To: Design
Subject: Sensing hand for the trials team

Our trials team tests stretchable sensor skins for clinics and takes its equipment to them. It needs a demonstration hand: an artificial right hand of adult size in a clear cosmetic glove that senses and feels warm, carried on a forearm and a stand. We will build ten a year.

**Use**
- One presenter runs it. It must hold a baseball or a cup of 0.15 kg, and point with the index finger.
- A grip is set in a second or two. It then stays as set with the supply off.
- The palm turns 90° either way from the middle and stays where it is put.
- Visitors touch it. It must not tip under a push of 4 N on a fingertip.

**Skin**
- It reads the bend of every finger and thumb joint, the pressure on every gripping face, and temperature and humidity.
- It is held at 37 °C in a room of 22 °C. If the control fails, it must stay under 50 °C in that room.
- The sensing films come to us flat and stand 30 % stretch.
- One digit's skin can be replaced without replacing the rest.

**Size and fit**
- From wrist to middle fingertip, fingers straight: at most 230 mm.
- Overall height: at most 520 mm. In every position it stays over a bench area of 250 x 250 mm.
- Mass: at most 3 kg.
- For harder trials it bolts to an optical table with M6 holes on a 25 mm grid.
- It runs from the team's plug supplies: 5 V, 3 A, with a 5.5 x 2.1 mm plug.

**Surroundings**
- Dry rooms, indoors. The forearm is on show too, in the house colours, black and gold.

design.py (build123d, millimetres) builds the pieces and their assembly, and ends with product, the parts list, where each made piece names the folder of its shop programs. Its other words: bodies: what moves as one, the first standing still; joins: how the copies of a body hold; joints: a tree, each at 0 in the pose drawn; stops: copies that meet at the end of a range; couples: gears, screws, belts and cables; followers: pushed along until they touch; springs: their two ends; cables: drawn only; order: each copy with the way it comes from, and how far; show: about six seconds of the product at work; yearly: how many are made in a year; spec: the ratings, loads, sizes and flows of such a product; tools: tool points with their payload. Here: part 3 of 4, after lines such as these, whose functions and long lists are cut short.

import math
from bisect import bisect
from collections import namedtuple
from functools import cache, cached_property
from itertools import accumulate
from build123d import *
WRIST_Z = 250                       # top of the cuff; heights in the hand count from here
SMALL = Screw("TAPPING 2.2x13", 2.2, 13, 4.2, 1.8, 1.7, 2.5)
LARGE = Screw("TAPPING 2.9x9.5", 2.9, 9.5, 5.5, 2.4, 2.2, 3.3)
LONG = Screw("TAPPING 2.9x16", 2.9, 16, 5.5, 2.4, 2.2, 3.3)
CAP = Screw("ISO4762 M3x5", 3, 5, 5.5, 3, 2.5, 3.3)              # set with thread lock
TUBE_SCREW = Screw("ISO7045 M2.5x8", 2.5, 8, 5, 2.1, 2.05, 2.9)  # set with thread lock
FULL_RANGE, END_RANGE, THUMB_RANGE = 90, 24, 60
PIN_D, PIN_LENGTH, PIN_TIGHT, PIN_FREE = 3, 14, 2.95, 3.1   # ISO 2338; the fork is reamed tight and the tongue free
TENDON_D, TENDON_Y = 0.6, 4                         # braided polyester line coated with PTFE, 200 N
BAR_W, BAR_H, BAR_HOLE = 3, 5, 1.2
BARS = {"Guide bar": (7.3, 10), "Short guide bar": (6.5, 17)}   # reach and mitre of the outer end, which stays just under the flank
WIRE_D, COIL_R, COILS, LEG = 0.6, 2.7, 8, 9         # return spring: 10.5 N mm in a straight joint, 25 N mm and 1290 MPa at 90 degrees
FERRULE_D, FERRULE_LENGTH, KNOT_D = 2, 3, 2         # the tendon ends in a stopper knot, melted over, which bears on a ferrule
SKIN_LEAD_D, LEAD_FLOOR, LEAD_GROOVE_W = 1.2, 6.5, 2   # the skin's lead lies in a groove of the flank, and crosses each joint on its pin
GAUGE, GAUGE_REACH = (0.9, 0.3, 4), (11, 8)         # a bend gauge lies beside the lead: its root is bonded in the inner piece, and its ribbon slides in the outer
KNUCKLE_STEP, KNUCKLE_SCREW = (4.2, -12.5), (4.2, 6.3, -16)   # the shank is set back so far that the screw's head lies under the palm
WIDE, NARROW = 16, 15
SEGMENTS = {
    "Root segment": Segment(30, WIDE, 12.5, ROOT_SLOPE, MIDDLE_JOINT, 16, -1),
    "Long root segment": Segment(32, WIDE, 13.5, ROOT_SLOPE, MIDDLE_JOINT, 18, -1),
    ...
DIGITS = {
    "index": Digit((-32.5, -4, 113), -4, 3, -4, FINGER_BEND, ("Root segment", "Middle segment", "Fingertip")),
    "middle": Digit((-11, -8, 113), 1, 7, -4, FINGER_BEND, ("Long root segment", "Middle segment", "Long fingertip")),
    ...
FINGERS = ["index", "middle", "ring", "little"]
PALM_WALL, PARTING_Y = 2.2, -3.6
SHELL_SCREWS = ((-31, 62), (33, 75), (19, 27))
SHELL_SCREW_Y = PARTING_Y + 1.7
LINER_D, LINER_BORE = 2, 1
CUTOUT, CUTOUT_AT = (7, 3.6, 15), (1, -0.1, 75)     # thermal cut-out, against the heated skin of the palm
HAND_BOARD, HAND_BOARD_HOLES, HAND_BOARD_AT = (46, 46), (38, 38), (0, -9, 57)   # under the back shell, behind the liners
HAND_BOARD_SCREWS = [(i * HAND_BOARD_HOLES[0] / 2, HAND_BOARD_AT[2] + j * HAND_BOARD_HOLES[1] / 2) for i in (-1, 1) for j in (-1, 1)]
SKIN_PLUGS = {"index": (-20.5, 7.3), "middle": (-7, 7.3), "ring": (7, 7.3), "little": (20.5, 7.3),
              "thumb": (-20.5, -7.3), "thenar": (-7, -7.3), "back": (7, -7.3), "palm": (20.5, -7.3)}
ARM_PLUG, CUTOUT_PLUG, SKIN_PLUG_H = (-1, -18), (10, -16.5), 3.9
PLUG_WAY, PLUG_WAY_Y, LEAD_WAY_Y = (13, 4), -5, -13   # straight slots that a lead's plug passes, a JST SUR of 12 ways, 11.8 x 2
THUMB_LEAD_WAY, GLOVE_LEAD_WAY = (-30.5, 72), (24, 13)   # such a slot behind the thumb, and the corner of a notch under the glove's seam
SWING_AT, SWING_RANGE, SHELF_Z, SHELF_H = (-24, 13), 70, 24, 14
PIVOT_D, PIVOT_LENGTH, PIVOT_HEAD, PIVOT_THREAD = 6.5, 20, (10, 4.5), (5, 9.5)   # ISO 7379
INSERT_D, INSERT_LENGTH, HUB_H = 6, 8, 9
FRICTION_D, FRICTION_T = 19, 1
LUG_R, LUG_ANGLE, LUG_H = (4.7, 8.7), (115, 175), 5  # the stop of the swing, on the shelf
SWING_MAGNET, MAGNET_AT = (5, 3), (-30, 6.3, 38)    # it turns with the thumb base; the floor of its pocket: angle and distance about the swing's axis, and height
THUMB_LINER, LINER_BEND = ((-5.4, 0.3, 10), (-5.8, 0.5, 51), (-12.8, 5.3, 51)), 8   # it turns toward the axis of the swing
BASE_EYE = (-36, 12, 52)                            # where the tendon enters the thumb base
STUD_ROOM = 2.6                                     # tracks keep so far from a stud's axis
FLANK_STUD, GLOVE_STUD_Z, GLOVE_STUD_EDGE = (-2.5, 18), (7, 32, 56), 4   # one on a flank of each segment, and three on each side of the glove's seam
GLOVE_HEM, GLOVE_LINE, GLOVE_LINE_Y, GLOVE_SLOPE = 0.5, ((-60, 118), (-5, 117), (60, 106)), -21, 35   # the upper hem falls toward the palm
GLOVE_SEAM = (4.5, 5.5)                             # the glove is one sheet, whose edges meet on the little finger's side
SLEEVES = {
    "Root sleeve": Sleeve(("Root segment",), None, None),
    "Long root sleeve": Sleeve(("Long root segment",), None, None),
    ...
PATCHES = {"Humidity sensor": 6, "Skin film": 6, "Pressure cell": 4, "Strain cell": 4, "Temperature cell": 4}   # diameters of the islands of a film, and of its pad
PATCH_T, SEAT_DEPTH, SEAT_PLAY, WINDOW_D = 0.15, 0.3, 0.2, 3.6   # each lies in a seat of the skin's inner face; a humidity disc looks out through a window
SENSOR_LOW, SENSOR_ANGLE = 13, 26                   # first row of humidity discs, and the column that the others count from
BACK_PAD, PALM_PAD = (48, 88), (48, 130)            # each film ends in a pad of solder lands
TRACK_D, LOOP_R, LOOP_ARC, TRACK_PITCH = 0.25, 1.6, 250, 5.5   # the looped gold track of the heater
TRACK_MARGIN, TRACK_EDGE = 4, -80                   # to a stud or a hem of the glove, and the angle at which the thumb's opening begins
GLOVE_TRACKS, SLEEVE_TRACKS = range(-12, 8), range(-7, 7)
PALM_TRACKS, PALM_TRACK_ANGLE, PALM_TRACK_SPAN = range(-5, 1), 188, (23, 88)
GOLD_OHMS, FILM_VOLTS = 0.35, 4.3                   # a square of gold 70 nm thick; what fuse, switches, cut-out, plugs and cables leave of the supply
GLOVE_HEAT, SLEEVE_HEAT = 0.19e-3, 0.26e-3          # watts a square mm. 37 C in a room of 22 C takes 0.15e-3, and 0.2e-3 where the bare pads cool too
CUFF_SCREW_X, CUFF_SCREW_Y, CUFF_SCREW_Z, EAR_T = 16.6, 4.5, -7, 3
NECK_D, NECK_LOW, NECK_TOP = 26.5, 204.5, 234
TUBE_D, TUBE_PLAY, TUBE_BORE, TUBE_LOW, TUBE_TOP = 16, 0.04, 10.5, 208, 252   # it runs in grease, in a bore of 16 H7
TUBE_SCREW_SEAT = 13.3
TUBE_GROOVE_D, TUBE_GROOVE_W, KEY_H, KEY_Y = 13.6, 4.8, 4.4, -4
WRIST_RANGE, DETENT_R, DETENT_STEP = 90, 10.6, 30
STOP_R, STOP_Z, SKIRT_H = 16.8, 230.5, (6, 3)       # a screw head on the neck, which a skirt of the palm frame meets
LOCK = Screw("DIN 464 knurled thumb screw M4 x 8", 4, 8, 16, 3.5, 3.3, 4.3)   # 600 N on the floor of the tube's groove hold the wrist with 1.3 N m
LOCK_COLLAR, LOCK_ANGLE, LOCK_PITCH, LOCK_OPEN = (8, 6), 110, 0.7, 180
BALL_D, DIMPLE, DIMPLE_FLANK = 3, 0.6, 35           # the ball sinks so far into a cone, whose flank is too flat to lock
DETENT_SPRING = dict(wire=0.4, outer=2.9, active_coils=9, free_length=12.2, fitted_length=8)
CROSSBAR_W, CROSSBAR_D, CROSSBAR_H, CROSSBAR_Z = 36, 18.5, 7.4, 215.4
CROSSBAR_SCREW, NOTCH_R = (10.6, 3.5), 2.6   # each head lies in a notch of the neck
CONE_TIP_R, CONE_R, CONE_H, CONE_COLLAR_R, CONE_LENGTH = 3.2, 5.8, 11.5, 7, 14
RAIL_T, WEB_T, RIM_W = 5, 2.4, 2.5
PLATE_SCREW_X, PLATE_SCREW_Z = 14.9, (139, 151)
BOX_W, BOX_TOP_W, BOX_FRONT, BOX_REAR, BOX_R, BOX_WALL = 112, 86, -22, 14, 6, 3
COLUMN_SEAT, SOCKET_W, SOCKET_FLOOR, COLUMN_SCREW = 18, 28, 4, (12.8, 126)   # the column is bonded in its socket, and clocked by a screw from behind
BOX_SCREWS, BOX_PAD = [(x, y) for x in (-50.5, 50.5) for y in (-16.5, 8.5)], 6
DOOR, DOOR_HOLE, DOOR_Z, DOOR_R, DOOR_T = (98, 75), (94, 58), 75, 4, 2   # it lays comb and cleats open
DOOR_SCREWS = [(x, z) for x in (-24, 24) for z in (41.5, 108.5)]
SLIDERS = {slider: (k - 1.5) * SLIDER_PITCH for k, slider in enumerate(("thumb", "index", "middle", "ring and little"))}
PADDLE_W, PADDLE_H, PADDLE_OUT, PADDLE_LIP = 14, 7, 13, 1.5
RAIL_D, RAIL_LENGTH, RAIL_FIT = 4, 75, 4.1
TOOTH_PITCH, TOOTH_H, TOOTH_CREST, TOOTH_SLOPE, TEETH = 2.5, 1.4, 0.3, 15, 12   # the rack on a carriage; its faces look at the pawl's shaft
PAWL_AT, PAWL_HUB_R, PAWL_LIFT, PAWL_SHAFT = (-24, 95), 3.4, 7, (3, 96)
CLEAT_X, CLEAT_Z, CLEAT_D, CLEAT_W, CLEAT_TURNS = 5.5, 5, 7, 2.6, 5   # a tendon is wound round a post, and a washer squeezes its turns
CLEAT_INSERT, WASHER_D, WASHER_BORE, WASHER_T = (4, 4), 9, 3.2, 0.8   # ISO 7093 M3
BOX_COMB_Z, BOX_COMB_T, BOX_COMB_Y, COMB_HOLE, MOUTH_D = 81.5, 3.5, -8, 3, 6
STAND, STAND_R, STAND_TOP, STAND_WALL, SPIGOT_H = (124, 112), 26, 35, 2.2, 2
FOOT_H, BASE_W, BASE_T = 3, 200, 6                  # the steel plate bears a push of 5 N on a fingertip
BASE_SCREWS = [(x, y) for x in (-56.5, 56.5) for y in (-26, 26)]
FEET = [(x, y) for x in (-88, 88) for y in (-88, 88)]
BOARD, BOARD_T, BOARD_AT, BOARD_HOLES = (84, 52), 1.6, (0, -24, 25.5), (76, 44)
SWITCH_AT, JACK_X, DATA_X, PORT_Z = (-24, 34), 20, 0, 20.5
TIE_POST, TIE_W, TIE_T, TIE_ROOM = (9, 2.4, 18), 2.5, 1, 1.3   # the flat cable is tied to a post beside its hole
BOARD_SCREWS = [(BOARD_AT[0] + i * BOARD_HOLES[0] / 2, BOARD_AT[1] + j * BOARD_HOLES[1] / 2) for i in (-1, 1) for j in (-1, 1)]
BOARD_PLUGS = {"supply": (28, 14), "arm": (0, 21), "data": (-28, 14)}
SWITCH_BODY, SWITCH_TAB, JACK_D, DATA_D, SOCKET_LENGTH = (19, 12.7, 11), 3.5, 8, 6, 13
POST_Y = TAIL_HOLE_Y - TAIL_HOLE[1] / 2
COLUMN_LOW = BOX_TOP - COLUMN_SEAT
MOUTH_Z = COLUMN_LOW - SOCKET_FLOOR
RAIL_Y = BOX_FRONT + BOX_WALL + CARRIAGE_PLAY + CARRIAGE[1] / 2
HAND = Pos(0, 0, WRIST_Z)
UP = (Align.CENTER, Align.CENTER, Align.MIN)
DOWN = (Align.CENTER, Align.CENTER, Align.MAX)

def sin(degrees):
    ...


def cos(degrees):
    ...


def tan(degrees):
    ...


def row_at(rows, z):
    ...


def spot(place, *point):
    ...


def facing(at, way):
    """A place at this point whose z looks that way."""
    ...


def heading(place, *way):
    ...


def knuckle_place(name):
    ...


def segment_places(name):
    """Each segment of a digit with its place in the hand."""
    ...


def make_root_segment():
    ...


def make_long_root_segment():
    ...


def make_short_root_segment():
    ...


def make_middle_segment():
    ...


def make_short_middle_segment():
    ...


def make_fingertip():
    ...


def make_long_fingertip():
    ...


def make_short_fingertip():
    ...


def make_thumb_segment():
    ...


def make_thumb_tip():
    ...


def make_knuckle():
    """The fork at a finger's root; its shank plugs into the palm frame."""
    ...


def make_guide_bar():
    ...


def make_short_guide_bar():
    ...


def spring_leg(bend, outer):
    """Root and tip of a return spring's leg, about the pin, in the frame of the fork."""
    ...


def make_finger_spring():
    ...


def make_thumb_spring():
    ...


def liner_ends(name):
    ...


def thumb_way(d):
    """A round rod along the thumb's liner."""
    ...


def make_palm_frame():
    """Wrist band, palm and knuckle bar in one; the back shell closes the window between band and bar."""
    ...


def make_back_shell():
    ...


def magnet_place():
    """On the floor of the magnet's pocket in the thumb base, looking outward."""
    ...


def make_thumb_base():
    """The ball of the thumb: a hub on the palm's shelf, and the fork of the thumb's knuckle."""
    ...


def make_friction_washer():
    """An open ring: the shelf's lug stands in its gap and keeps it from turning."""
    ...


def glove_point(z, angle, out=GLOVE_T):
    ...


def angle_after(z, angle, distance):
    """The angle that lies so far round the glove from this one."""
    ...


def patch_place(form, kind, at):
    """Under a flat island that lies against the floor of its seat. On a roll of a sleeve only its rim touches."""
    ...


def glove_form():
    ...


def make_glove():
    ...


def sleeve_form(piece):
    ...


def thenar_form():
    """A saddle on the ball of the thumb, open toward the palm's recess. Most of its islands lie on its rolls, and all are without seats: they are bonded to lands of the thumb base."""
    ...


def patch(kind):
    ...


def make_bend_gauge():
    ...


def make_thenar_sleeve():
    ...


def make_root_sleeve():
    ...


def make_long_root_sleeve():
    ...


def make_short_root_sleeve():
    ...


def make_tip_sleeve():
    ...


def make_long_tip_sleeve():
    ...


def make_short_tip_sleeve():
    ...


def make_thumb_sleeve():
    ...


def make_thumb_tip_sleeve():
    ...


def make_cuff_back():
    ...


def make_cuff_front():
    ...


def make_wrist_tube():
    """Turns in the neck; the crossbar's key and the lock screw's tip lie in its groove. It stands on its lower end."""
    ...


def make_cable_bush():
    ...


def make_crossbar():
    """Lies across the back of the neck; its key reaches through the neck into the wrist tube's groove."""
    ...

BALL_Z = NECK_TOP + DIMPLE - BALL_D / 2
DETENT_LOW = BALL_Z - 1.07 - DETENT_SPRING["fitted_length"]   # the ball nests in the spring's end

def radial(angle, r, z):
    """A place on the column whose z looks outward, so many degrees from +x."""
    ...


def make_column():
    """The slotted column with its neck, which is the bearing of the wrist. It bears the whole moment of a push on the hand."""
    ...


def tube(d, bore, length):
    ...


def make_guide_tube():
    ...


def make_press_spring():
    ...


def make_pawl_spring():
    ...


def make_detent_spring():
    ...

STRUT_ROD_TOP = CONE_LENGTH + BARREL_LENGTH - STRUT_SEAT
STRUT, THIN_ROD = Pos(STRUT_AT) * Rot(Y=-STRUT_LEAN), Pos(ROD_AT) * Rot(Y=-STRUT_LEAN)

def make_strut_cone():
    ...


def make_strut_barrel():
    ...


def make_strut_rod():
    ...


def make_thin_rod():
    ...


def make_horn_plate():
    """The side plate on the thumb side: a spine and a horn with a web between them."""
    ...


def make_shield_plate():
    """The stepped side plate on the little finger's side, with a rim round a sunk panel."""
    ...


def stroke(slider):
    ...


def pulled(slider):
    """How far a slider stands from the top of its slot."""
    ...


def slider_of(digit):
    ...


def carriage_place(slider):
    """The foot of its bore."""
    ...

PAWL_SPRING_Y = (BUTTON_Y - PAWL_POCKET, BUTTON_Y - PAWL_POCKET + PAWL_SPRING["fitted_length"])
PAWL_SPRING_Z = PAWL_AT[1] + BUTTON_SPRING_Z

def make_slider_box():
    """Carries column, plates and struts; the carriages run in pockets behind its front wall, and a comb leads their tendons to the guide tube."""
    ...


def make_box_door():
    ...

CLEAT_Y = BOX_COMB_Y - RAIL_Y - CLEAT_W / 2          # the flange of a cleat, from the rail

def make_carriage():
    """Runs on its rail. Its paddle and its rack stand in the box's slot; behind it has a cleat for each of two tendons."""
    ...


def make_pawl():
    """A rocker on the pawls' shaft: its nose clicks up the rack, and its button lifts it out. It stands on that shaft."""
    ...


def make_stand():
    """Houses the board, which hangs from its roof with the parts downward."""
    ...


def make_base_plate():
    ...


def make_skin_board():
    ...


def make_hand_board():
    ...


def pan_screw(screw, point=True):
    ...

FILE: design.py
def make_pivot_screw():
    with BuildPart() as part:
        Cylinder(PIVOT_D / 2, PIVOT_LENGTH, align=UP)
        Cylinder(PIVOT_THREAD[0] / 2, PIVOT_THREAD[1], align=DOWN)
        with Locations((0, 0, PIVOT_LENGTH)):
            Cylinder(PIVOT_HEAD[0] / 2, PIVOT_HEAD[1], align=UP)
        with BuildSketch(Plane.XY.offset(PIVOT_LENGTH + PIVOT_HEAD[1])):
            RegularPolygon(1.5, 6, major_radius=False)
        extrude(amount=-2.5, mode=Mode.SUBTRACT)
    return part.part


def heat_insert(d, length, thread_d):
    with BuildPart() as part:
        Cylinder(d / 2, length, align=DOWN)
        Hole(thread_d / 2)
    return part.part


def dowel(d, length):
    with BuildPart() as part:
        Cylinder(d / 2, length, align=UP)
        chamfer(part.edges().filter_by(GeomType.CIRCLE), d / 10)
    return part.part


def cap_screw(screw):
    with BuildPart() as part:
        Cylinder(screw.head_d / 2, screw.head_h, align=UP)
        Cylinder(screw.d / 2, screw.length, align=DOWN)
        chamfer([*part.faces().sort_by(Axis.Z)[0].edges(), *part.faces().sort_by(Axis.Z)[-1].edges()], screw.d / 10)
        with BuildSketch(Plane.XY.offset(screw.head_h)):
            RegularPolygon(1.25, 6, major_radius=False)
        extrude(amount=-1.65, mode=Mode.SUBTRACT)
    return part.part


def make_lock_screw():
    with BuildPart() as part:
        Cylinder(LOCK.d / 2, LOCK.length, align=DOWN)
        Cylinder(LOCK_COLLAR[0] / 2, LOCK_COLLAR[1], align=UP)
        with Locations((0, 0, LOCK_COLLAR[1])):
            Cylinder(LOCK.head_d / 2, LOCK.head_h, align=UP)
        chamfer([*part.faces().sort_by(Axis.Z)[0].edges(), *part.edges().filter_by(GeomType.CIRCLE).group_by(SortBy.RADIUS)[-1]], 0.4)
    return part.part


def make_cutout():
    with BuildPart() as part:
        Box(*CUTOUT)
        fillet(part.edges().filter_by(Axis.Z), 0.8)
    return part.part


def make_switch():
    with BuildPart() as part:
        Box(21, 15, 2, align=UP)
        Box(*SWITCH_BODY, align=DOWN)
        with Locations([(x, 0, -SWITCH_BODY[2]) for x in (-SWITCH_TAB, SWITCH_TAB)]):
            Box(0.8, 4.8, 6.1, align=DOWN)
        with BuildSketch(Plane.XZ):
            Polygon((-8, 2), (8, 2), (8, 5.1), (0, 3.1), (-8, 3), align=None)
        extrude(amount=5, both=True)
    return part.part


def panel_socket(thread_d, bore):
    with BuildPart() as part:
        Cylinder(thread_d / 2 + 1, 2, align=UP)
        Cylinder(thread_d / 2, 8, align=DOWN)
        Cylinder(thread_d / 2 - 0.75, SOCKET_LENGTH, align=DOWN)
        with Locations((0, 0, 2)):
            Cylinder(bore / 2, 9, align=DOWN, mode=Mode.SUBTRACT)
    return part.part


def thin_nut(d, flats, height):
    with BuildPart() as part:
        with BuildSketch():
            RegularPolygon(flats / 2, 6, major_radius=False)
            Circle(d / 2, mode=Mode.SUBTRACT)
        extrude(amount=height)
    return part.part


def make_cable_tie():
    """Drawn shut round the post and the flat cable, its end cut off."""
    width, depth = TIE_POST[0], TIE_POST[1] + TIE_ROOM
    with BuildPart() as part:
        with BuildSketch():
            RectangleRounded(width + 2 * TIE_T, depth + 2 * TIE_T, TIE_T)
            Rectangle(width, depth, mode=Mode.SUBTRACT)
        extrude(amount=TIE_W / 2, both=True)
        with Locations((width / 2, 0)):
            Box(4, 4.5, 4.5, align=(Align.MIN, Align.CENTER, Align.CENTER))
    return part.part


def make_foot():
    with BuildPart() as part:
        Cone(4.2, 5, FOOT_H, align=DOWN)
    return part.part


def make_ball():
    with BuildPart() as part:
        Sphere(BALL_D / 2)
    return part.part


# ================================================================ where the copies stand
# Each segment with the joint at its inner end. fork: the place of that joint's pin, turned like the inner piece.
Link = namedtuple("Link", "digit joint piece copy body inner_copy inner_body place fork span share")
LINKS = []
for digit_name, digit in DIGITS.items():
    thumb = digit_name == "thumb"
    inner_copy, inner_body = ("Thumb base-1", "thumb base") if thumb else (f"Knuckle-{FINGERS.index(digit_name) + 1}", "hand")
    kinds = (("knuckle", "root", THUMB_RANGE), ("end joint", "tip", THUMB_RANGE)) if thumb else (
        ("knuckle", "root", FULL_RANGE), ("middle joint", "middle", FULL_RANGE), ("end joint", "tip", END_RANGE))
    for (piece, place), (joint, link_body, span) in zip(segment_places(digit_name), kinds):
        copy = f"{piece}-{sum(link.piece == piece for link in LINKS) + 1}"
        LINKS.append(Link(digit_name, f"{digit_name} {joint}", piece, copy, f"{digit_name} {link_body}", inner_copy, inner_body,
                          HAND * place, HAND * place * Rot(X=digit.bend), span, pulled(slider_of(digit_name)) / stroke(slider_of(digit_name))))
        inner_copy, inner_body = copy, LINKS[-1].body
TIPS = [link for link in LINKS if not SEGMENTS[link.piece].joint]


def bar_of(link):
    return "Guide bar" if SEGMENTS[link.piece].width == WIDE else "Short guide bar"


def bar_place(link):
    return link.place * Pos(0, TENDON_Y, SEGMENTS[link.piece].bar_z)


def flank_of(digit):
    return SEGMENTS[DIGITS[digit].segments[0]].flank


def pin_place(link):
    """The pin ends flush with the floor of the lead's groove."""
    flank = flank_of(link.digit)
    return link.fork * facing((flank * LEAD_FLOOR, 0, 0), (-flank, 0, 0))


def gauge_place(link):
    """Its root stands on edge against the back of the lead's groove, in the inner piece."""
    return link.fork * Pos(flank_of(link.digit) * (LEAD_FLOOR + GAUGE[0] / 2), (GAUGE[1] - LEAD_GROOVE_W) / 2, -GAUGE_REACH[0])


def pawl_place(slider):
    return Pos(SLIDERS[slider], *PAWL_AT)


def cleat_side(digit):
    """A single tendon takes the cleat away from the middle of the box."""
    return 1 if digit in ("middle", "little") else -1


def cleat_place(digit):
    """On the end of the post, looking toward the door."""
    return carriage_place(slider_of(digit)) * Pos(cleat_side(digit) * CLEAT_X, CLEAT_Y + CLEAT_W, CLEAT_Z) * Rot(X=-90)


def liner_place(digit):
    low, high = liner_ends(digit)
    return HAND * facing(low, high - low)


def liner(digit):
    low, high = liner_ends(digit)
    return tube(LINER_D, LINER_BORE, round(2 * (high - low).length) / 2)


def make_thumb_liner():
    with BuildPart() as part:
        add(thumb_way(LINER_D))
        add(thumb_way(LINER_BORE), mode=Mode.SUBTRACT)
    return part.part


# Each piece of skin with its copy, place and form, and what it is buttoned to (copy and body).
Skin = namedtuple("Skin", "piece copy place form on digit")
GLOVE = Skin("Glove", "Glove-1", HAND, glove_form(), [("Palm frame-1", "hand")], None)
THENAR = Skin("Thenar sleeve", "Thenar sleeve-1", HAND, thenar_form(), [("Thumb base-1", "thumb base")], "thumb")
SKINS = [GLOVE, THENAR]
for digit_name in DIGITS:
    root, *outer = [link for link in LINKS if link.digit == digit_name]
    for under in ([root], outer):
        piece = next(name for name, sleeve in SLEEVES.items() if sleeve.covers == tuple(link.piece for link in under))
        SKINS.append(Skin(piece, f"{piece}-{sum(other.piece == piece for other in SKINS) + 1}", under[0].place, sleeve_form(piece),
                          [(link.copy, link.body) for link in under], digit_name))
PATCH_SPOTS = {kind: [(one, at) for one in SKINS for at in one.form.patches.get(kind, ())] for kind in PATCHES}
GAUGED = [link for link in LINKS if link.span > END_RANGE]   # the joints that no skin crosses


def body_at(one, along):
    return one.on[-1 if along > one.form.joint else 0][1]


LOCK_PLACE = radial(LOCK_ANGLE, TUBE_GROOVE_D / 2 + LOCK.length, CROSSBAR_Z)
SWING = HAND * Pos(*SWING_AT, SHELF_Z)
BOARD_PLACE = Pos(BOARD_AT) * Rot(Y=180)
HAND_BOARD_PLACE = HAND * Pos(HAND_BOARD_AT) * Rot(X=90)
REAR = STAND[1] / 2

if __name__ == "__main__":
    def copies(piece, shape):
        return [link.place * shape for link in LINKS + SKINS if link.piece == piece]

    def laminated(kind):
        shape = patch(kind)
        return [one.place * patch_place(one.form, kind, at) * shape for one, at in PATCH_SPOTS[kind]]

    knuckle, bar, short_bar, pin = make_knuckle(), make_guide_bar(), make_short_guide_bar(), dowel(PIN_D, PIN_LENGTH)
    finger_spring, thumb_spring, pawl_spring, gauge = make_finger_spring(), make_thumb_spring(), make_pawl_spring(), make_bend_gauge()
    carriage, pawl, rail, washer, foot = make_carriage(), make_pawl(), dowel(RAIL_D, RAIL_LENGTH), tube(WASHER_D, WASHER_BORE, WASHER_T), make_foot()
    insert, ferrule = heat_insert(*CLEAT_INSERT, CAP.d), tube(FERRULE_D, TENDON_D + 0.1, FERRULE_LENGTH)
    small, large, long, cap = pan_screw(SMALL), pan_screw(LARGE), pan_screw(LONG), cap_screw(CAP)
    assembly = Compound(children=[
        Pos() * make_stand(),  # Stand-1
        Pos(Z=FOOT_H) * make_base_plate(),  # Base plate-1
        *[facing((x, y, FOOT_H), (0, 0, -1)) * long for x, y in BASE_SCREWS],  # Base screw
        *[Pos(x, y, FOOT_H) * foot for x, y in FEET],  # Foot
        BOARD_PLACE * make_skin_board(),  # Skin board-1
        *[facing((x, y, BOARD_AT[2] - BOARD_T), (0, 0, -1)) * large for x, y in BOARD_SCREWS],  # Board screw
        Pos(*SWITCH_AT, STAND_TOP) * make_switch(),  # Switch-1
        Pos(JACK_X, REAR, PORT_Z) * Rot(X=-90) * panel_socket(JACK_D, 5.6),  # Supply socket-1
        Pos(JACK_X, REAR - STAND_WALL, PORT_Z) * Rot(X=90) * thin_nut(JACK_D, 13, 4),  # Supply nut-1
        Pos(DATA_X, REAR, PORT_Z) * Rot(X=-90) * panel_socket(DATA_D, 3.6),  # Data socket-1
        Pos(DATA_X, REAR - STAND_WALL, PORT_Z) * Rot(X=90) * thin_nut(DATA_D, 10, 3),  # Data nut-1
        Pos(0, POST_Y + (TIE_ROOM - TIE_POST[1]) / 2, STAND_TOP + TIE_POST[2] - TIE_W) * make_cable_tie(),  # Cable tie-1
        Pos() * make_slider_box(),  # Slider box-1
        *[facing((x, y, STAND_TOP - BOX_PAD), (0, 0, -1)) * long for x, y in BOX_SCREWS],  # Box screw
        Pos(Y=BOX_REAR) * make_box_door(),  # Box door-1
        *[facing((x, BOX_REAR + DOOR_T, z), (0, 1, 0)) * large for x, z in DOOR_SCREWS],  # Door screw
        *[carriage_place(slider) * carriage for slider in SLIDERS],  # Carriage
        *[Pos(x, RAIL_Y, STAND_TOP) * rail for x in SLIDERS.values()],  # Slider rail
        *[pawl_place(slider) * pawl for slider in SLIDERS],  # Pawl
        *[facing((x, PAWL_SPRING_Y[0], PAWL_SPRING_Z), (0, 1, 0)) * pawl_spring for x in SLIDERS.values()],  # Pawl spring
        facing((-PAWL_SHAFT[1] / 2, *PAWL_AT), (1, 0, 0)) * dowel(*PAWL_SHAFT),  # Pawl shaft-1
        *[cleat_place(digit) * insert for digit in DIGITS],  # Cleat insert
        *[cleat_place(digit) * washer for digit in DIGITS],  # Cleat washer
        *[cleat_place(digit) * Pos(Z=WASHER_T) * cap for digit in DIGITS],  # Cleat screw
        Pos() * make_column(),  # Column-1
        facing((0, *COLUMN_SCREW), (0, 1, 0)) * cap,  # Column screw-1
        radial(270, NECK_D / 2, STOP_Z) * cap,  # Stop screw-1
        LOCK_PLACE * make_lock_screw(),  # Lock screw-1
        Pos(Z=COLUMN_LOW) * make_guide_tube(),  # Guide tube-1
        Pos() * make_horn_plate(),  # Horn plate-1
        Pos() * make_shield_plate(),  # Shield plate-1
        *[facing((hand * PLATE_SCREW_X, -RAIL_T / 2, z), (0, -1, 0)) * small for hand in (-1, 1) for z in PLATE_SCREW_Z],  # Plate screw
        STRUT * make_strut_cone(),  # Strut cone-1
        STRUT * Pos(Z=-CONE_LENGTH) * make_strut_barrel(),  # Strut barrel-1
        STRUT * Pos(Z=-STRUT_ROD_TOP) * make_strut_rod(),  # Strut rod-1
        THIN_ROD * make_thin_rod(),  # Thin rod-1
        Pos(Z=CROSSBAR_Z) * make_crossbar(),  # Crossbar-1
        *[facing((hand * CROSSBAR_SCREW[0], CROSSBAR_SCREW[1], CROSSBAR_Z), (0, 1, 0)) * small for hand in (-1, 1)],  # Crossbar screw
        Pos(0, DETENT_R, DETENT_LOW) * make_detent_spring(),  # Detent spring-1
        Pos(0, DETENT_R, BALL_Z) * make_ball(),  # Detent ball-1
        Pos(Z=TUBE_LOW) * make_wrist_tube(),  # Wrist tube-1
        Pos(Z=TUBE_LOW) * make_cable_bush(),  # Cable bush-1
        HAND * facing((0, -TUBE_SCREW_SEAT, CUFF_SCREW_Z), (0, -1, 0)) * pan_screw(TUBE_SCREW, point=False),  # Tube screw-1
        HAND * make_cuff_back(),  # Cuff back-1
        HAND * make_cuff_front(),  # Cuff front-1
        *[HAND * facing((hand * CUFF_SCREW_X, CUFF_SCREW_Y, CUFF_SCREW_Z), (0, 1, 0)) * small for hand in (-1, 1)],  # Cuff screw
        HAND * make_palm_frame(),  # Palm frame-1
        HAND * make_back_shell(),  # Back shell-1
        *[HAND * facing((x, SHELL_SCREW_Y, z), (0, 1, 0)) * large for x, z in SHELL_SCREWS],  # Shell screw
        HAND * Pos(CUTOUT_AT) * make_cutout(),  # Thermal cut-out-1
        HAND_BOARD_PLACE * make_hand_board(),  # Hand board-1
        *[HAND * facing((x, HAND_BOARD_AT[1] - BOARD_T, z), (0, -1, 0)) * large for x, z in HAND_BOARD_SCREWS],  # Hand board screw
        liner_place("index") * liner("index"),  # Index liner-1
        liner_place("middle") * liner("middle"),  # Middle liner-1
        liner_place("ring") * liner("ring"),  # Ring liner-1
        liner_place("little") * liner("little"),  # Little liner-1
        HAND * make_thumb_liner(),  # Thumb liner-1
        SWING * heat_insert(INSERT_D, INSERT_LENGTH, PIVOT_THREAD[0]),  # Pivot insert-1
        SWING * make_friction_washer(),  # Friction washer-1
        HAND * make_thumb_base(),  # Thumb base-1
        HAND * magnet_place() * dowel(*SWING_MAGNET),  # Swing magnet-1
        SWING * Pos(Z=FRICTION_T + HUB_H) * make_press_spring(),  # Friction spring-1
        SWING * make_pivot_screw(),  # Pivot screw-1
        *[HAND * knuckle_place(finger) * knuckle for finger in FINGERS],  # Knuckle
        *[HAND * knuckle_place(finger) * facing(KNUCKLE_SCREW, (0, 1, 0)) * small for finger in FINGERS],  # Knuckle screw
        *copies("Root segment", make_root_segment()),  # Root segment
        *copies("Long root segment", make_long_root_segment()),  # Long root segment
        *copies("Short root segment", make_short_root_segment()),  # Short root segment
        *copies("Middle segment", make_middle_segment()),  # Middle segment
        *copies("Short middle segment", make_short_middle_segment()),  # Short middle segment
        *copies("Fingertip", make_fingertip()),  # Fingertip
        *copies("Long fingertip", make_long_fingertip()),  # Long fingertip
        *copies("Short fingertip", make_short_fingertip()),  # Short fingertip
        *copies("Thumb segment", make_thumb_segment()),  # Thumb segment
        *copies("Thumb tip", make_thumb_tip()),  # Thumb tip
        *[pin_place(link) * pin for link in LINKS],  # Hinge pin
        *[link.fork * finger_spring for link in LINKS if link.digit != "thumb"],  # Finger spring
        *[link.fork * thumb_spring for link in LINKS if link.digit == "thumb"],  # Thumb spring
        *[bar_place(link) * bar for link in LINKS if bar_of(link) == "Guide bar"],  # Guide bar
        *[bar_place(link) * short_bar for link in LINKS if bar_of(link) == "Short guide bar"],  # Short guide bar
        *[bar_place(link) * Pos(Z=BAR_H / 2) * ferrule for link in TIPS],  # Ferrule
        *[gauge_place(link) * gauge for link in GAUGED],  # Bend gauge
        HAND * make_glove(),  # Glove-1
        HAND * make_thenar_sleeve(),  # Thenar sleeve-1
        *copies("Root sleeve", make_root_sleeve()),  # Root sleeve
        *copies("Long root sleeve", make_long_root_sleeve()),  # Long root sleeve
        *copies("Short root sleeve", make_short_root_sleeve()),  # Short root sleeve
        *copies("Tip sleeve", make_tip_sleeve()),  # Tip sleeve
        *copies("Long tip sleeve", make_long_tip_sleeve()),  # Long tip sleeve
        *copies("Short tip sleeve", make_short_tip_sleeve()),  # Short tip sleeve
        *copies("Thumb sleeve", make_thumb_sleeve()),  # Thumb sleeve
        *copies("Thumb tip sleeve", make_thumb_tip_sleeve()),  # Thumb tip sleeve
        *laminated("Humidity sensor"),  # Humidity sensor
        *laminated("Pressure cell"),  # Pressure cell
        *laminated("Strain cell"),  # Strain cell
        *laminated("Temperature cell"),  # Temperature cell
        *laminated("Skin film"),  # Skin film
    ])


# ================================================================ the product
def xyz(vector):
    return [round(value, 3) for value in Vector(vector)]


def numbered(piece, count, first=1):
    return [f"{piece}-{k}" for k in range(first, first + count)]


def made(name, material, finish, **more):
    return {name: {"folder": name.lower().replace(" ", "_"), "material": material, "finish": finish, **more}}


def bought(name, what, **more):
    return {name: {"bought": what, **more}}


def put(copies, way=None, travel=25):
    step = {"put": [copies] if isinstance(copies, str) else copies}
    return {**step, "from": xyz(way), "travel": travel} if way else step


def laid(d, finish, points, ease=2.5):
    """A cable along straight runs between (body, point) pairs, rounded at the corners."""
    points = [(name, Vector(point)) for name, point in points]
    runs = [b - a for (_, a), (_, b) in zip(points, points[1:])]
    through = [(*points[0], runs[0])]
    for (name, corner), before, after in zip(points[1:], runs, runs[1:]):
        cut = min(ease, 0.45 * before.length, 0.45 * after.length)
        through += [(name, corner - before.normalized() * cut, before), (name, corner + after.normalized() * cut, after)]
    through.append((*points[-1], runs[-1]))
    return {"d": d, "finish": finish, "through": [[name, xyz(point), xyz(way.normalized())] for name, point, way in through]}


def cleat_turns(digit):
    """The tendon's turns on its post, from the washer to the flange; it leaves upward, in the middle of the carriage."""
    side, r, steps, through = -cleat_side(digit), (CLEAT_D + TENDON_D) / 2, 4 * CLEAT_TURNS - 2, []
    for k in range(steps, -1, -1):
        turn, down = -90 * k, CLEAT_W - TENDON_D / 2 - (CLEAT_W - TENDON_D) * k / steps
        through.append([f"{slider_of(digit)} slider", xyz(cleat_place(digit).position + (side * r * cos(turn), -down, r * sin(turn))), xyz((-side * sin(turn), 0, cos(turn)))])
    return through


def knot(tip):
    return laid(KNOT_D, "white plastic", [(tip.body, spot(bar_place(tip), 0, 0, BAR_H / 2 + FERRULE_LENGTH + z)) for z in (0, KNOT_D)])


def tendon(digit):
    """From its cleat to the knot in the fingertip."""
    turns, x = cleat_turns(digit), ["thumb", *FINGERS].index(digit) * 0.9 - 1.8
    low, high = (spot(HAND, *end) for end in liner_ends(digit))
    way, knuckle, comb = (high - low).normalized(), HAND * knuckle_place(digit), Vector(SLIDERS[slider_of(digit)], BOX_COMB_Y)
    rim = comb + Vector(-math.copysign(COMB_HOLE - 2 * TENDON_D, comb.X), cleat_side(digit) * TENDON_D) / 2
    points = [turns[-1][:2], ("frame", rim + (0, 0, BOX_COMB_Z + BOX_COMB_T - 0.5)), ("frame", rim.normalized() * (MOUTH_D - 2 * TENDON_D) / 2 + (0, 0, MOUTH_Z)),
              ("frame", (x, -0.5, TUBE_LOW)), ("hand", (x * 1.6, -1.5, WRIST_Z)), ("hand", low - way * 4)]
    if digit == "thumb":
        bend, outlet = (Vector(point) + HAND.position for point in THUMB_LINER[1:])
        out = (outlet - bend).normalized()
        points += [("hand", bend + (way * (sin(turn) - 1) + out * (1 - cos(turn))) * LINER_BEND) for turn in range(0, 91, 15)]
        points += [("hand", outlet + out * 3), ("thumb base", spot(HAND, *BASE_EYE)), ("thumb base", spot(knuckle, 0, TENDON_Y - 1, -LEG))]
    else:
        points += [("hand", high + way), ("hand", spot(knuckle, 0, TENDON_Y - 1, -LEG - 2))]
    for link in LINKS:
        if link.digit == digit:
            reach = BAR_H / 2 + (FERRULE_LENGTH if link in TIPS else 0.5)
            points += [(link.body, spot(bar_place(link), 0, 0, z)) for z in (-BAR_H / 2 - 0.5, reach)]
    line = laid(TENDON_D, "white plastic", points, ease=2)
    return {**line, "through": turns + line["through"][1:]}


BLACK, GOLD, TRACK_GOLD, TAIL_AMBER = "black plastic", "#c9a45c paint", "#a67c5b paint", "#c8862a plastic"
pieces = {}
for name in [*SEGMENTS, "Knuckle", "Thumb base", "Palm frame", "Back shell", "Cable bush", "Crossbar", "Slider box", "Box door", "Carriage", "Pawl", "Stand"]:
    pieces |= made(name, "PA12", BLACK)
for name in ("Cuff back", "Cuff front", "Horn plate", "Shield plate"):
    pieces |= made(name, "PA12", GOLD)
for name in (*BARS, "Guide tube", "Wrist tube", "Strut cone", "Strut rod"):
    pieces |= made(name, "brass C360", "brass")
for name in ("Finger spring", "Thumb spring", "Friction spring", "Pawl spring", "Detent spring"):
    pieces |= made(name, "spring steel", "steel")
for name in ("Glove", "Thenar sleeve", *SLEEVES):
    pieces |= made(name, "silicone", "clear")
for digit_name in DIGITS:
    pieces |= bought(f"{digit_name.capitalize()} liner", f"PTFE tube 2 x 1, cut for the {digit_name}", material="PTFE", finish="white plastic", flexible=True)
for name in ("Board screw", "Hand board screw", "Door screw", "Shell screw"):
    pieces |= bought(name, LARGE.name)
for name in ("Crossbar screw", "Plate screw", "Cuff screw", "Knuckle screw"):
    pieces |= bought(name, SMALL.name)
for name in ("Base screw", "Box screw"):
    pieces |= bought(name, LONG.name)
for name in ("Cleat screw", "Column screw", "Stop screw"):
    pieces |= bought(name, CAP.name)
for name, what in {"Skin film": "stretchable film of looped gold tracks on polyimide, with copper bus strips and a tail with solder lands, 5 V",
                   "Humidity sensor": "capacitive film humidity sensor, 6 mm disc, two gold spirals side by side in polyimide, 3.5 pF",
                   "Pressure cell": "silicon nanoribbon pressure gauge on a 4 mm polyimide film, 0 to 200 kPa",
                   "Strain cell": "looped silicon nanoribbon strain gauge to 30 %, on a 4 mm polyimide film",
                   "Temperature cell": "silicon nanoribbon temperature diode on a 4 mm polyimide film",
                   "Bend gauge": "silicon nanoribbon bend gauge on a polyimide ribbon, 0.9 x 0.3"}.items():
    pieces |= bought(name, what, material="polyimide", finish=TRACK_GOLD if name == "Humidity sensor" else "clear", grams=0.01, flexible=True)
pieces |= {
    **made("Strut barrel", "acetal (POM)", BLACK),
    **made("Column", "aluminium 6061-T6", "black anodised"),
    **made("Thin rod", "free-cutting steel 11SMnPb30", "blackened steel"),
    **made("Friction washer", "rubber NBR", "black rubber"),
    **made("Base plate", "mild steel S235", "black paint"),
    **made("Skin board", "FR4", "green plastic"),
    **made("Hand board", "FR4", "green plastic"),
    **bought("Ferrule", "crimp ferrule for 0.6 mm line", material="copper", finish="copper", grams=0.06),
    **bought("Cleat washer", "ISO 7093 large washer M3", material="stainless steel 304", finish="steel", grams=0.4),
    **bought("Tube screw", TUBE_SCREW.name),
    **bought("Hinge pin", f"ISO2338 {PIN_D}x{PIN_LENGTH}", finish="blackened steel"),
    **bought("Slider rail", f"hardened and ground shaft {RAIL_D} h6 x {RAIL_LENGTH}", material="stainless steel 420", finish="steel", grams=7.3),
    **bought("Pawl shaft", f"hardened and ground shaft {PAWL_SHAFT[0]} h6 x {PAWL_SHAFT[1]}", material="stainless steel 420", finish="steel", grams=5.3),
    **bought("Cleat insert", "INSERT M3x4"),
    **bought("Lock screw", LOCK.name, material="steel", finish="blackened steel", grams=8,
             threads=[{"male": True, "d": LOCK.d, "pitch": LOCK_PITCH, "from": [0, 0, 0], "to": [0, 0, -LOCK.length]}]),
    **bought("Pivot insert", "INSERT M5x8"),
    **bought("Pivot screw", "ISO 7379 shoulder screw 6.5 x 20, M5, with locking patch", material="steel", finish="blackened steel", grams=9,
             threads=[{"male": True, "d": PIVOT_THREAD[0], "pitch": 0.8, "from": [0, 0, 0], "to": [0, 0, -PIVOT_THREAD[1]]}]),
    **bought("Detent ball", "BALL 3"),
    **bought("Swing magnet", "neodymium disc magnet 5 x 3, N42, magnetised along its axis", material="NdFeB", finish="chrome", grams=0.44),
    **bought("Thermal cut-out", "bimetal thermal cut-out in a KSD9700 case, close tolerance: opens at 45 C within 3 K, 5 A", material="PBT", finish="white plastic", grams=1.5),
    **bought("Switch", "SWITCH rocker"),
    **bought("Supply socket", "JACK 5.5x2.1"),
    **bought("Supply nut", "ISO4035 M8x1"),
    **bought("Data socket", "3.5 mm stereo panel jack, M6 x 0.5", material="brass", finish="chrome", grams=2,
             threads=[{"male": True, "d": DATA_D, "pitch": 0.5, "from": [0, 0, 0], "to": [0, 0, -8]}]),
    **bought("Data nut", "ISO4035 M6x0.5"),
    **bought("Cable tie", "cable tie 100 x 2.5", material="PA66", finish=BLACK, grams=0.1, flexible=True),
    **bought("Foot", "FOOT 10x3"),
}

bodies = {
    "frame": [],
    "detent": ["Detent ball-1"],
    "lock screw": ["Lock screw-1"],
    "hand": ["Palm frame-1", "Back shell-1", "Wrist tube-1", "Cable bush-1", "Tube screw-1", "Cuff back-1", "Cuff front-1", "Thermal cut-out-1",
             "Pivot insert-1", "Pivot screw-1", "Friction washer-1", "Friction spring-1", *numbered("Cuff screw", 2), *numbered("Shell screw", len(SHELL_SCREWS)),
             "Hand board-1", *numbered("Hand board screw", 4), *numbered("Knuckle", 4), *numbered("Knuckle screw", 4), *[f"{digit.capitalize()} liner-1" for digit in DIGITS]],
    "thumb base": ["Thumb base-1", "Swing magnet-1"],
}
joins = [
    ["Strut rod-1", "Slider box-1", "glue"], ["Strut barrel-1", "Strut rod-1", "press"], ["Strut cone-1", "Strut barrel-1", "press"],
    ["Thin rod-1", "Slider box-1", "glue"], ["Switch-1", "Stand-1", "snap"], ["Thermal cut-out-1", "Palm frame-1", "glue"],
    ["Cable bush-1", "Wrist tube-1", "glue"], ["Wrist tube-1", "Palm frame-1", "glue"], ["Cable tie-1", "Stand-1", "tie"],
    ["Column-1", "Slider box-1", "glue"], ["Guide tube-1", "Slider box-1", "glue"], ["Pawl shaft-1", "Slider box-1", "glue"],
    ["Pivot insert-1", "Palm frame-1", "press"],  # it is melted in
    ["Swing magnet-1", "Thumb base-1", "glue"],
    *[[foot, "Base plate-1", "glue"] for foot in numbered("Foot", len(FEET))],  # self-adhesive
]
joints = [
    {"name": "wrist", "type": "hinge", "on": "frame", "moves": "hand", "at": [0, 0, NECK_TOP], "axis": [0, 0, 1], "range": [-WRIST_RANGE, WRIST_RANGE],
     "after": {"wrist lock": LOCK_OPEN}, "holds_by": ["Lock screw-1", "Wrist tube-1"]},
    {"name": "wrist lock", "type": "screw", "on": "frame", "moves": "lock screw", "at": xyz(LOCK_PLACE.position), "axis": xyz(heading(LOCK_PLACE, 0, 0, 1)),
     "pitch": LOCK_PITCH, "range": [0, round(360 * (LOCK.length - 1) / LOCK_PITCH)], "comes_out": True},
    {"name": "wrist detent", "type": "slide", "on": "frame", "moves": "detent", "at": [0, DETENT_R, BALL_Z], "axis": [0, 0, 1], "range": [-DIMPLE - 0.1, 0.1]},
    {"name": "thumb swing", "type": "hinge", "on": "hand", "moves": "thumb base", "at": xyz(SWING.position), "axis": [0, 0, -1], "range": [0, SWING_RANGE],
     "holds_by": ["Friction washer-1", "Thumb base-1"]},
]
stops = [{"joint": "wrist", "at": at, "between": ["Palm frame-1", "Stop screw-1"]} for at in (-WRIST_RANGE, WRIST_RANGE)]
stops += [{"joint": "wrist lock", "at": 0, "between": ["Lock screw-1", "Wrist tube-1"]}]
stops += [{"joint": "thumb swing", "at": at, "between": ["Thumb base-1", "Palm frame-1"]} for at in (0, SWING_RANGE)]
springs = [{"copy": "Detent spring-1", "from": ["frame", [0, DETENT_R, DETENT_LOW]], "to": ["detent", [0, DETENT_R, DETENT_LOW + DETENT_SPRING["fitted_length"]]]}]
followers = [{"joint": "wrist detent", "between": ["Detent ball-1", "Palm frame-1"], "toward": 1}]
couples = []
ABOVE, BELOW, BEHIND, IN_FRONT = (0, 0, 1), (0, 0, -1), (0, 1, 0), (0, -1, 0)

for k, slider in enumerate(SLIDERS, 1):
    name, pawl, ends = f"{slider} slider", f"{slider} pawl", [-pulled(slider), stroke(slider) - pulled(slider)]
    ratchet, x = [f"Pawl-{k}", f"Carriage-{k}"], SLIDERS[slider]
    bodies[name], bodies[pawl] = [f"Carriage-{k}"], [f"Pawl-{k}"]
    joints += [{"name": name, "type": "slide", "on": "frame", "moves": name, "at": xyz(carriage_place(slider).position), "axis": [0, 0, -1], "range": ends, "holds_by": ratchet},
               {"name": pawl, "type": "hinge", "on": "frame", "moves": pawl, "at": xyz(pawl_place(slider).position), "axis": [-1, 0, 0], "range": [0, PAWL_LIFT]}]
    stops += [{"joint": name, "at": at, "between": [f"Carriage-{k}", "Slider box-1"]} for at in ends]
    stops.append({"joint": pawl, "at": PAWL_LIFT, "between": [f"Pawl-{k}", "Slider box-1"]})
    followers.append({"joint": pawl, "between": ratchet, "toward": -1})
    springs.append({"copy": f"Pawl spring-{k}", "from": ["frame", [x, PAWL_SPRING_Y[1], PAWL_SPRING_Z]], "to": [pawl, [x, PAWL_SPRING_Y[0], PAWL_SPRING_Z]]})
carriage_steps = {slider: [put(f"Carriage-{k}")] for k, slider in enumerate(SLIDERS, 1)}
for k, digit_name in enumerate(DIGITS, 1):
    slider = slider_of(digit_name)
    bodies[f"{slider} slider"] += [f"{piece}-{k}" for piece in ("Cleat insert", "Cleat washer", "Cleat screw")]
    joins.append([f"Cleat insert-{k}", bodies[f"{slider} slider"][0], "press"])  # it is melted in
    carriage_steps[slider].append(put(f"Cleat insert-{k}", BEHIND, 10))

digit_steps = {digit: [] for digit in DIGITS}
for k, link in enumerate(LINKS, 1):
    slider, bend = slider_of(link.digit), DIGITS[link.digit].bend
    spring = f"Thumb spring-{k - 3 * len(FINGERS)}" if link.digit == "thumb" else f"Finger spring-{k}"
    pin, bar = f"Hinge pin-{k}", f"{bar_of(link)}-{sum(bar_of(other) == bar_of(link) for other in LINKS[:k])}"
    ends = [-link.share * link.span, (1 - link.share) * link.span]
    lean = min(bend, SEGMENTS[link.piece].slope + link.span / 2)  # it goes in between the fork's two stop faces
    bodies[link.body] = [link.copy, bar]
    bodies[link.inner_body] += [pin, spring]
    joins += [[pin, link.inner_copy, "press"], [bar, link.copy, "glue"]]
    joints.append({"name": link.joint, "type": "hinge", "on": link.inner_body, "moves": link.body, "at": xyz(link.fork.position), "axis": xyz(heading(link.fork, -1, 0, 0)), "range": ends})
    stops += [{"joint": link.joint, "at": at, "between": [link.copy, link.inner_copy]} for at in ends]
    # A digit's joints share one tendon
    couples.append({"follows": link.joint, "drive": f"{slider} slider", "ratio": link.span / stroke(slider), "cable": True})
    springs.append({"copy": spring, "from": [link.inner_body, xyz(spot(link.fork, *spring_leg(bend, False)[1]))], "to": [link.body, xyz(spot(link.fork, *spring_leg(bend, True)[1]))]})
    digit_steps[link.digit] += [put(link.inner_copy)] * link.joint.endswith("knuckle") + [
        put(spring, heading(link.fork, 0, 0, 1)), put(link.copy, heading(link.fork, 0, sin(lean), cos(lean))),
        put(pin, heading(link.fork, flank_of(link.digit), 0, 0)), put(bar, heading(link.fork, 1, 0, 0))]
    if link in GAUGED:
        gauge = f"Bend gauge-{GAUGED.index(link) + 1}"
        bodies[link.inner_body].append(gauge)
        joins.append([gauge, link.inner_copy, "glue"])
        digit_steps[link.digit].append(put(gauge, heading(link.fork, flank_of(link.digit), 0, 0), 12))
for k, tip in enumerate(TIPS, 1):
    bodies[tip.body].append(f"Ferrule-{k}")
    digit_steps[tip.digit].append(put(f"Ferrule-{k}", heading(tip.place, 0, 0, 1)))  # it is crimped on its tendon against the knot, and drawn in with it
skin_steps = {}
for one in SKINS:
    held = {f"{kind}-{k}": (kind, at) for kind, spots in PATCH_SPOTS.items() for k, (other, at) in enumerate(spots, 1) if other is one}
    bodies[one.on[0][1]].append(one.copy)
    for copy, (_, (along, _)) in held.items():
        bodies[body_at(one, along)].append(copy)
    joins += [[one.copy, copy, "press"] for copy, _ in one.on]  # its holes are tight on the studs
    if one.on[1:]:
        next(joint for joint in joints if joint["moves"] == one.on[-1][1])["flexes"] = one.copy
    if one is GLOVE:
        joins += [[one.copy, copy, "overmould"] for copy in held]
        steps = [put(list(held)), {**put(one.copy), "in_place": "poured"}]
    else:  # on a digit each island is shut in its seat
        joins += [[copy, one.on[0][0], "glue"] for copy in held if not one.form.seat]
        steps = [put(one.copy), *(put(copy, heading(one.place * patch_place(one.form, *held[copy]), 0, 0, -1), 2) for copy in held)]
    # It is tested, and its lead is soldered to the pad; then it is opened, wrapped on and buttoned.
    skin_steps[one.copy] = [{"group": one.copy.lower(), "steps": steps}, {**put(f"@{one.copy.lower()}"), "in_place": "opened"}]
for one in SKINS[:0:-1]:  # each flap lies over the sleeve beyond it
    digit_steps[one.digit] += skin_steps[one.copy]

digit_steps["thumb"].insert(1, put("Swing magnet-1", heading(HAND * magnet_place(), 0, 0, 1), 10))   # right after the thumb base
hand_steps = [
    put("Palm frame-1"), put("Pivot insert-1", ABOVE, 12), put("Thermal cut-out-1", BEHIND),
    *[put(f"{finger.capitalize()} liner-1", heading(liner_place(finger), 0, 0, 1), 120) for finger in FINGERS],
    {**put("Thumb liner-1"), "in_place": "threaded"},  # up through its bend, and then down into the comb; every liner is shut in at both ends
    put("Wrist tube-1", BELOW), put("Cable bush-1", BELOW), put("Tube screw-1", IN_FRONT),
    {"put": ["Friction washer-1"], "path": [[0, 0, LUG_H + 1], [0, 40, 0]]},
    {"group": "thumb", "steps": digit_steps["thumb"]}, {"put": ["@thumb"], "path": [[0, 0, LUG_H - FRICTION_T + 0.5], [0, 40, 0]]},
    {"put": ["Friction spring-1"], "path": [[0, 0, 20], [0, 40, 0]]}, {"put": ["Pivot screw-1"], "path": [[0, 0, 30], [0, 40, 0]]},
]
for k, finger in enumerate(FINGERS, 1):  # each digit's plug, lead and tendon go in ahead of it, and are caught through the open back
    place = knuckle_place(finger)
    hand_steps += [{"group": finger, "steps": digit_steps[finger]}, put(f"@{finger}", heading(place, 0, 0, 1), 40), put(f"Knuckle screw-{k}", heading(place, 0, 1, 0))]
hand_steps += [put("Hand board-1", IN_FRONT, 40), put(numbered("Hand board screw", 4), IN_FRONT, 40)]
order = [
    put("Slider box-1"),
    # Each carriage goes in through the door, under the comb, and is pushed up into its pocket.
    *[step for slider in SLIDERS for step in (
        {"group": f"{slider} carriage", "steps": carriage_steps[slider]},
        {"put": [f"@{slider} carriage"], "path": [[0, 0, pulled(slider) - stroke(slider)], [0, PADDLE_OUT + BOX_WALL + 0.5, 0], [0, 0, PADDLE_H], [0, 40, 0]]})],
    put(numbered("Slider rail", 4), BELOW, RAIL_LENGTH + 5),
    put(numbered("Pawl spring", 4), IN_FRONT), put(numbered("Pawl", 4), (0, -cos(TOOTH_SLOPE), -sin(TOOTH_SLOPE) / 2)), put("Pawl shaft-1", (1, 0, 0), PAWL_SHAFT[1] + 5),
    put("Guide tube-1", ABOVE), {"group": "column", "steps": [put("Column-1"), put("Stop screw-1", IN_FRONT)]}, put("@column", ABOVE, 100), put("Column screw-1", BEHIND),
    put("Horn plate-1", (-1, 0, 0)), put("Shield plate-1", (1, 0, 0)), put(numbered("Plate screw", 4), IN_FRONT, 40),
    put("Strut rod-1", heading(STRUT, 0, 0, 1)), put("Strut barrel-1", heading(STRUT, 0, 0, 1)), put("Strut cone-1", heading(STRUT, 0, 0, 1)),
    put("Thin rod-1", heading(THIN_ROD, 0, 0, 1), 10),
    {"group": "stand", "steps": [put("Stand-1"), put("Switch-1", ABOVE), put(["Supply socket-1", "Data socket-1"], BEHIND), put(["Supply nut-1", "Data nut-1"], IN_FRONT, 15)]},
    put("@stand", BELOW), put(numbered("Box screw", 4), BELOW, 40),
    put("Detent spring-1", ABOVE), put("Detent ball-1", ABOVE),
    # The flat cable is pushed up the column first. As the hand is lowered its end comes up through the comb, and the tendons drop down the guide tube.
    {"group": "hand", "steps": hand_steps}, put("@hand", ABOVE, 40), put("Crossbar-1", IN_FRONT), put(numbered("Crossbar screw", 2), BEHIND),
    # All is plugged into the hand's board while the back is open; the glove hangs by its two leads until the shell is on, and goes over the thumb first.
    put("Back shell-1", IN_FRONT, 40), put(numbered("Shell screw", len(SHELL_SCREWS)), BEHIND, 40), *skin_steps[GLOVE.copy],
    put("Cuff back-1", IN_FRONT, 40), put("Cuff front-1", BEHIND, 40), put(numbered("Cuff screw", 2), BEHIND, 40), put("Lock screw-1", heading(LOCK_PLACE, 0, 0, 1)),
    # Through the door each tendon is led down the comb, drawn taut with its slider at the top, wound on its cleat and clamped; slack is taken up in the same way.
    put(numbered("Cleat washer", len(DIGITS)), BEHIND), put(numbered("Cleat screw", len(DIGITS)), BEHIND), {**put("Cable tie-1"), "in_place": "tied"},
    {"put": ["Box door-1"], "path": [[0, 2 * DOOR_T, 0], [0, 30, 15]]}, put(numbered("Door screw", 4), BEHIND),
    put("Skin board-1", BELOW), put(numbered("Board screw", 4), BELOW), put("Base plate-1", BELOW), put(numbered("Base screw", 4), BELOW), put(numbered("Foot", 4), BELOW),
]


def track(one, spots):
    """A track on a piece of skin through places, each given with one a little ahead of it. On a sleeve it goes round the studs."""
    spots = [(Vector(at), Vector(ahead)) for at, ahead in spots]
    for hole in map(Vector, one.form.studs if one.form.blank else ()):
        clear = [pair for pair in spots if (pair[0] - hole).length > STUD_ROOM]
        spots = clear[:1]
        for (a, _), (b, ahead) in zip(clear, clear[1:]):
            way = (b - a).normalized()
            aside = a + way * min(max(way.dot(hole - a), 0), (b - a).length) - hole
            detour = hole + aside.normalized() * STUD_ROOM
            spots += [(detour, detour + way * TRACK_D)] * (aside.length < STUD_ROOM - TRACK_D) + [(b, ahead)]
    through = [(body_at(one, at.X), *(spot(one.place, *one.form.point_at(p.X, p.Y, SEAT_DEPTH)) for p in (at, ahead))) for at, ahead in spots]
    return {"d": TRACK_D, "finish": TRACK_GOLD, "through": [[name, xyz(here), xyz((ahead - here).normalized())] for name, here, ahead in through]}


def plain_track(one, *corners):
    """From corner to corner."""
    spots, corners = [], [Vector(corner) for corner, before in zip(corners, (None, *corners)) if corner != before]
    for a, b in zip(corners, corners[1:]):
        steps = math.ceil(max(abs(b.X - a.X) / 5, abs(b.Y - a.Y) / (3 if one.form.blank else 15)))
        spots += [a + (b - a) * k / steps for k in range(steps)]
    spots.append(corners[-1])
    return track(one, [(at, at + (spots[min(k + 1, len(spots) - 1)] - spots[max(k - 1, 0)]) / 50) for k, at in enumerate(spots)])


def stepped(a, b):
    """The corners of a track that runs across on the higher of two places."""
    return [a, (max(a[0], b[0]), a[1] if b[0] > a[0] else b[1]), b]


def route(one, a, b):
    """The corners of a track between two places; on a sleeve it keeps to the rolls and the neck."""
    if not one.form.blank:
        return stepped(a, b)
    there, back = one.form.blank.way_to(b), one.form.blank.way_to(a)
    return [at for at in back[::-1] if at not in there] + [at for at in there if at not in back]

def heater(one, pad, across_at, columns, series, span, fits, heat):
    """The heater of a film: looped runs that lie side by side between two copper bus strips from its pad. Gives its tracks and its ohms.

    A run goes up and down through so many columns in series. Its width is set by its length, so that every run gives the same heat for its area.
    """
    half, steps = LOOP_ARC / 2, 3
    stride, loop_length = 2 * LOOP_R * sin(half), LOOP_R * math.radians(LOOP_ARC)
    loops = {column: [] for column in columns}
    for k in range(int((span[1] - span[0]) / stride)):
        along = span[0] + (k + 0.5) * stride
        places = across_at(along, range(columns[0] - 1, columns[-1] + 1))
        for column, before, across in zip(columns, places, places[1:]):
            if fits(along, across):
                loops[column].append((along, across, (-1) ** k * (across - before) / TRACK_PITCH))
    loops = [column for column in loops.values() if len(column) > 2]
    tracks, ends, siemens = [], [], 0
    for first in range(0, len(loops), series):
        run = [((-1) ** k, *loop) for k, column in enumerate(loops[first:first + series]) for loop in column[::(-1) ** k]]
        turns = [(loop, half * (2 * k / steps - 1)) for loop in run for k in range(steps)] + [(run[-1], half)]
        tracks.append(track(one, [[(along + way * LOOP_R * sin(at), across + per_mm * LOOP_R * (cos(at) - cos(half))) for at in (turn, turn + 5)]
                                  for (way, along, across, per_mm), turn in turns]))
        ends.append([(along + end * way * stride / 2, across) for end, (way, along, across, _) in ((-1, run[0]), (1, run[-1]))])
        width = round(GOLD_OHMS * len(run) * loop_length * heat * len(run) * stride * TRACK_PITCH / FILM_VOLTS ** 2, 3)
        siemens += width / (GOLD_OHMS * len(run) * loop_length)
    for bus in zip(*ends[::1 if abs(pad[1] - ends[0][0][1]) < abs(pad[1] - ends[-1][0][1]) else -1]):
        corners = [corner for a, b in zip(bus, bus[1:]) for corner in (stepped(a, b) if one.form.blank else (a, b))]
        tracks.append(plain_track(one, *route(one, pad, bus[0]), *corners))
    return tracks, 1 / siemens


def glove_heater(pad, start_angle, columns, span, fits=lambda z, angle: True):
    def angles(z, places):
        return list(accumulate(places[1:], lambda angle, _: angle_after(z, angle, TRACK_PITCH), initial=angle_after(z, start_angle, places[0] * TRACK_PITCH)))

    return heater(GLOVE, pad, angles, columns, 1, span, fits, GLOVE_HEAT)


def on_back(z, angle):
    x, y, _ = glove_point(z, angle)
    return angle > TRACK_EDGE and y < GLOVE_SEAM[0] - GLOVE_STUD_EDGE - TRACK_MARGIN and z + TRACK_MARGIN + (y - GLOVE_LINE_Y) * tan(GLOVE_SLOPE) < row_at(GLOVE_LINE, x)[1] - 1


def sleeve_heaters(one):
    """The whole blank is heated; one that covers two segments has a heater on each."""
    def fits(along, across):
        return all(one.form.blank.part_at(along + i * (LOOP_R + 0.1), across + j * (TRACK_PITCH / 2 - 0.2)) for i in (-1, 0, 1) for j in (-1, 0, 1))

    heights = [corner.Y for flat in one.form.blank.flats for corner in flat.corners]
    bounds = [min(heights) + 0.6, *[one.form.joint] * len(one.on[1:]), max(heights)]
    return [heater(one, one.form.patches["Skin film"][0], lambda along, places: [(k + 0.5) * TRACK_PITCH for k in places], SLEEVE_TRACKS, 2, span, fits, SLEEVE_HEAT)
            for span in zip(bounds, bounds[1:])]


def side_by_side(ohms):
    return round(1 / sum(1 / one for one in ohms), 1)


# The heaters on each plug of the hand's board, and the plugs of each zone, which has a switch of its own.
HEATERS = {
    "back": [glove_heater(BACK_PAD, SENSOR_ANGLE, GLOVE_TRACKS, (TRACK_MARGIN - 1, GLOVE_LINE[0][1]), on_back)],
    "palm": [glove_heater(PALM_PAD, PALM_TRACK_ANGLE, PALM_TRACKS, PALM_TRACK_SPAN)],
    "thenar": sleeve_heaters(THENAR),
    **{digit: [film for one in SKINS if one.piece in SLEEVES and one.digit == digit for film in sleeve_heaters(one)] for digit in DIGITS},
}
ZONES = {"digits": list(DIGITS), "back": ["back"], "palm": ["palm", "thenar"]}
HEATER_OHMS = {plug: side_by_side(ohms for _, ohms in films) for plug, films in HEATERS.items()}
ZONE_OHMS = {zone: side_by_side(HEATER_OHMS[plug] for plug in plugs) for zone, plugs in ZONES.items()}
HEATER_AMPS = sum(FILM_VOLTS / ohms for ohms in ZONE_OHMS.values())


def sensor_tracks(one):
    """From each pad to the discs on its side of the seam, and then to the cells; each is reached from the nearest that is wired already."""
    def apart(a, b):
        return math.hypot(a[0] - b[0], (a[1] - b[1]) / 2)

    pads, discs, tracks = one.form.patches["Skin film"], one.form.patches["Humidity sensor"], []
    for pad in pads:
        wired = [pad]
        left = [at for spots in one.form.patches.values() for at in spots if at not in pads and min(pads, key=lambda other: abs(other[1] - at[1])) == pad]
        while left:
            a, b = min(((a, b) for a in wired for b in left), key=lambda pair: (pair[1] not in discs, apart(*pair)))
            tracks.append(plain_track(one, *route(one, a, b)))
            wired.append(b)
            left.remove(b)
    return tracks


def board_point(plug, x=0, y=0, z=0):
    return "frame", spot(BOARD_PLACE, BOARD_PLUGS[plug][0] + x, BOARD_PLUGS[plug][1] + y, BOARD_T + z)


def hand_board_point(at, x=0, y=0, z=0):
    return "hand", spot(HAND_BOARD_PLACE, at[0] + x, at[1] + y, BOARD_T + z)


def in_hand(*points):
    return [("hand", spot(HAND, *point)) for point in points]


def skin_lead(plug, *points):
    """Up to twelve fine wires from a film's pad to their plug; those of the discs are screened."""
    return laid(SKIN_LEAD_D, "black rubber", [*points, *(hand_board_point(SKIN_PLUGS[plug], z=SKIN_PLUG_H + up) for up in (2, 0))], ease=3)


def thumb_lead_way(side):
    """Up the axis of the swing, where it is only twisted, and in through the hole behind the thumb."""
    x, z, axis = THUMB_LEAD_WAY[0] + side, THUMB_LEAD_WAY[1], (SWING_AT[0] + side, SWING_AT[1])
    return [("thumb base", spot(HAND, *axis, BASE_EYE[2] + 4)), *in_hand((*axis, z - 2), (x, 4, z), (x, PARTING_Y - 2, z), (x + 16, LEAD_WAY_Y - 4, z - 5))]
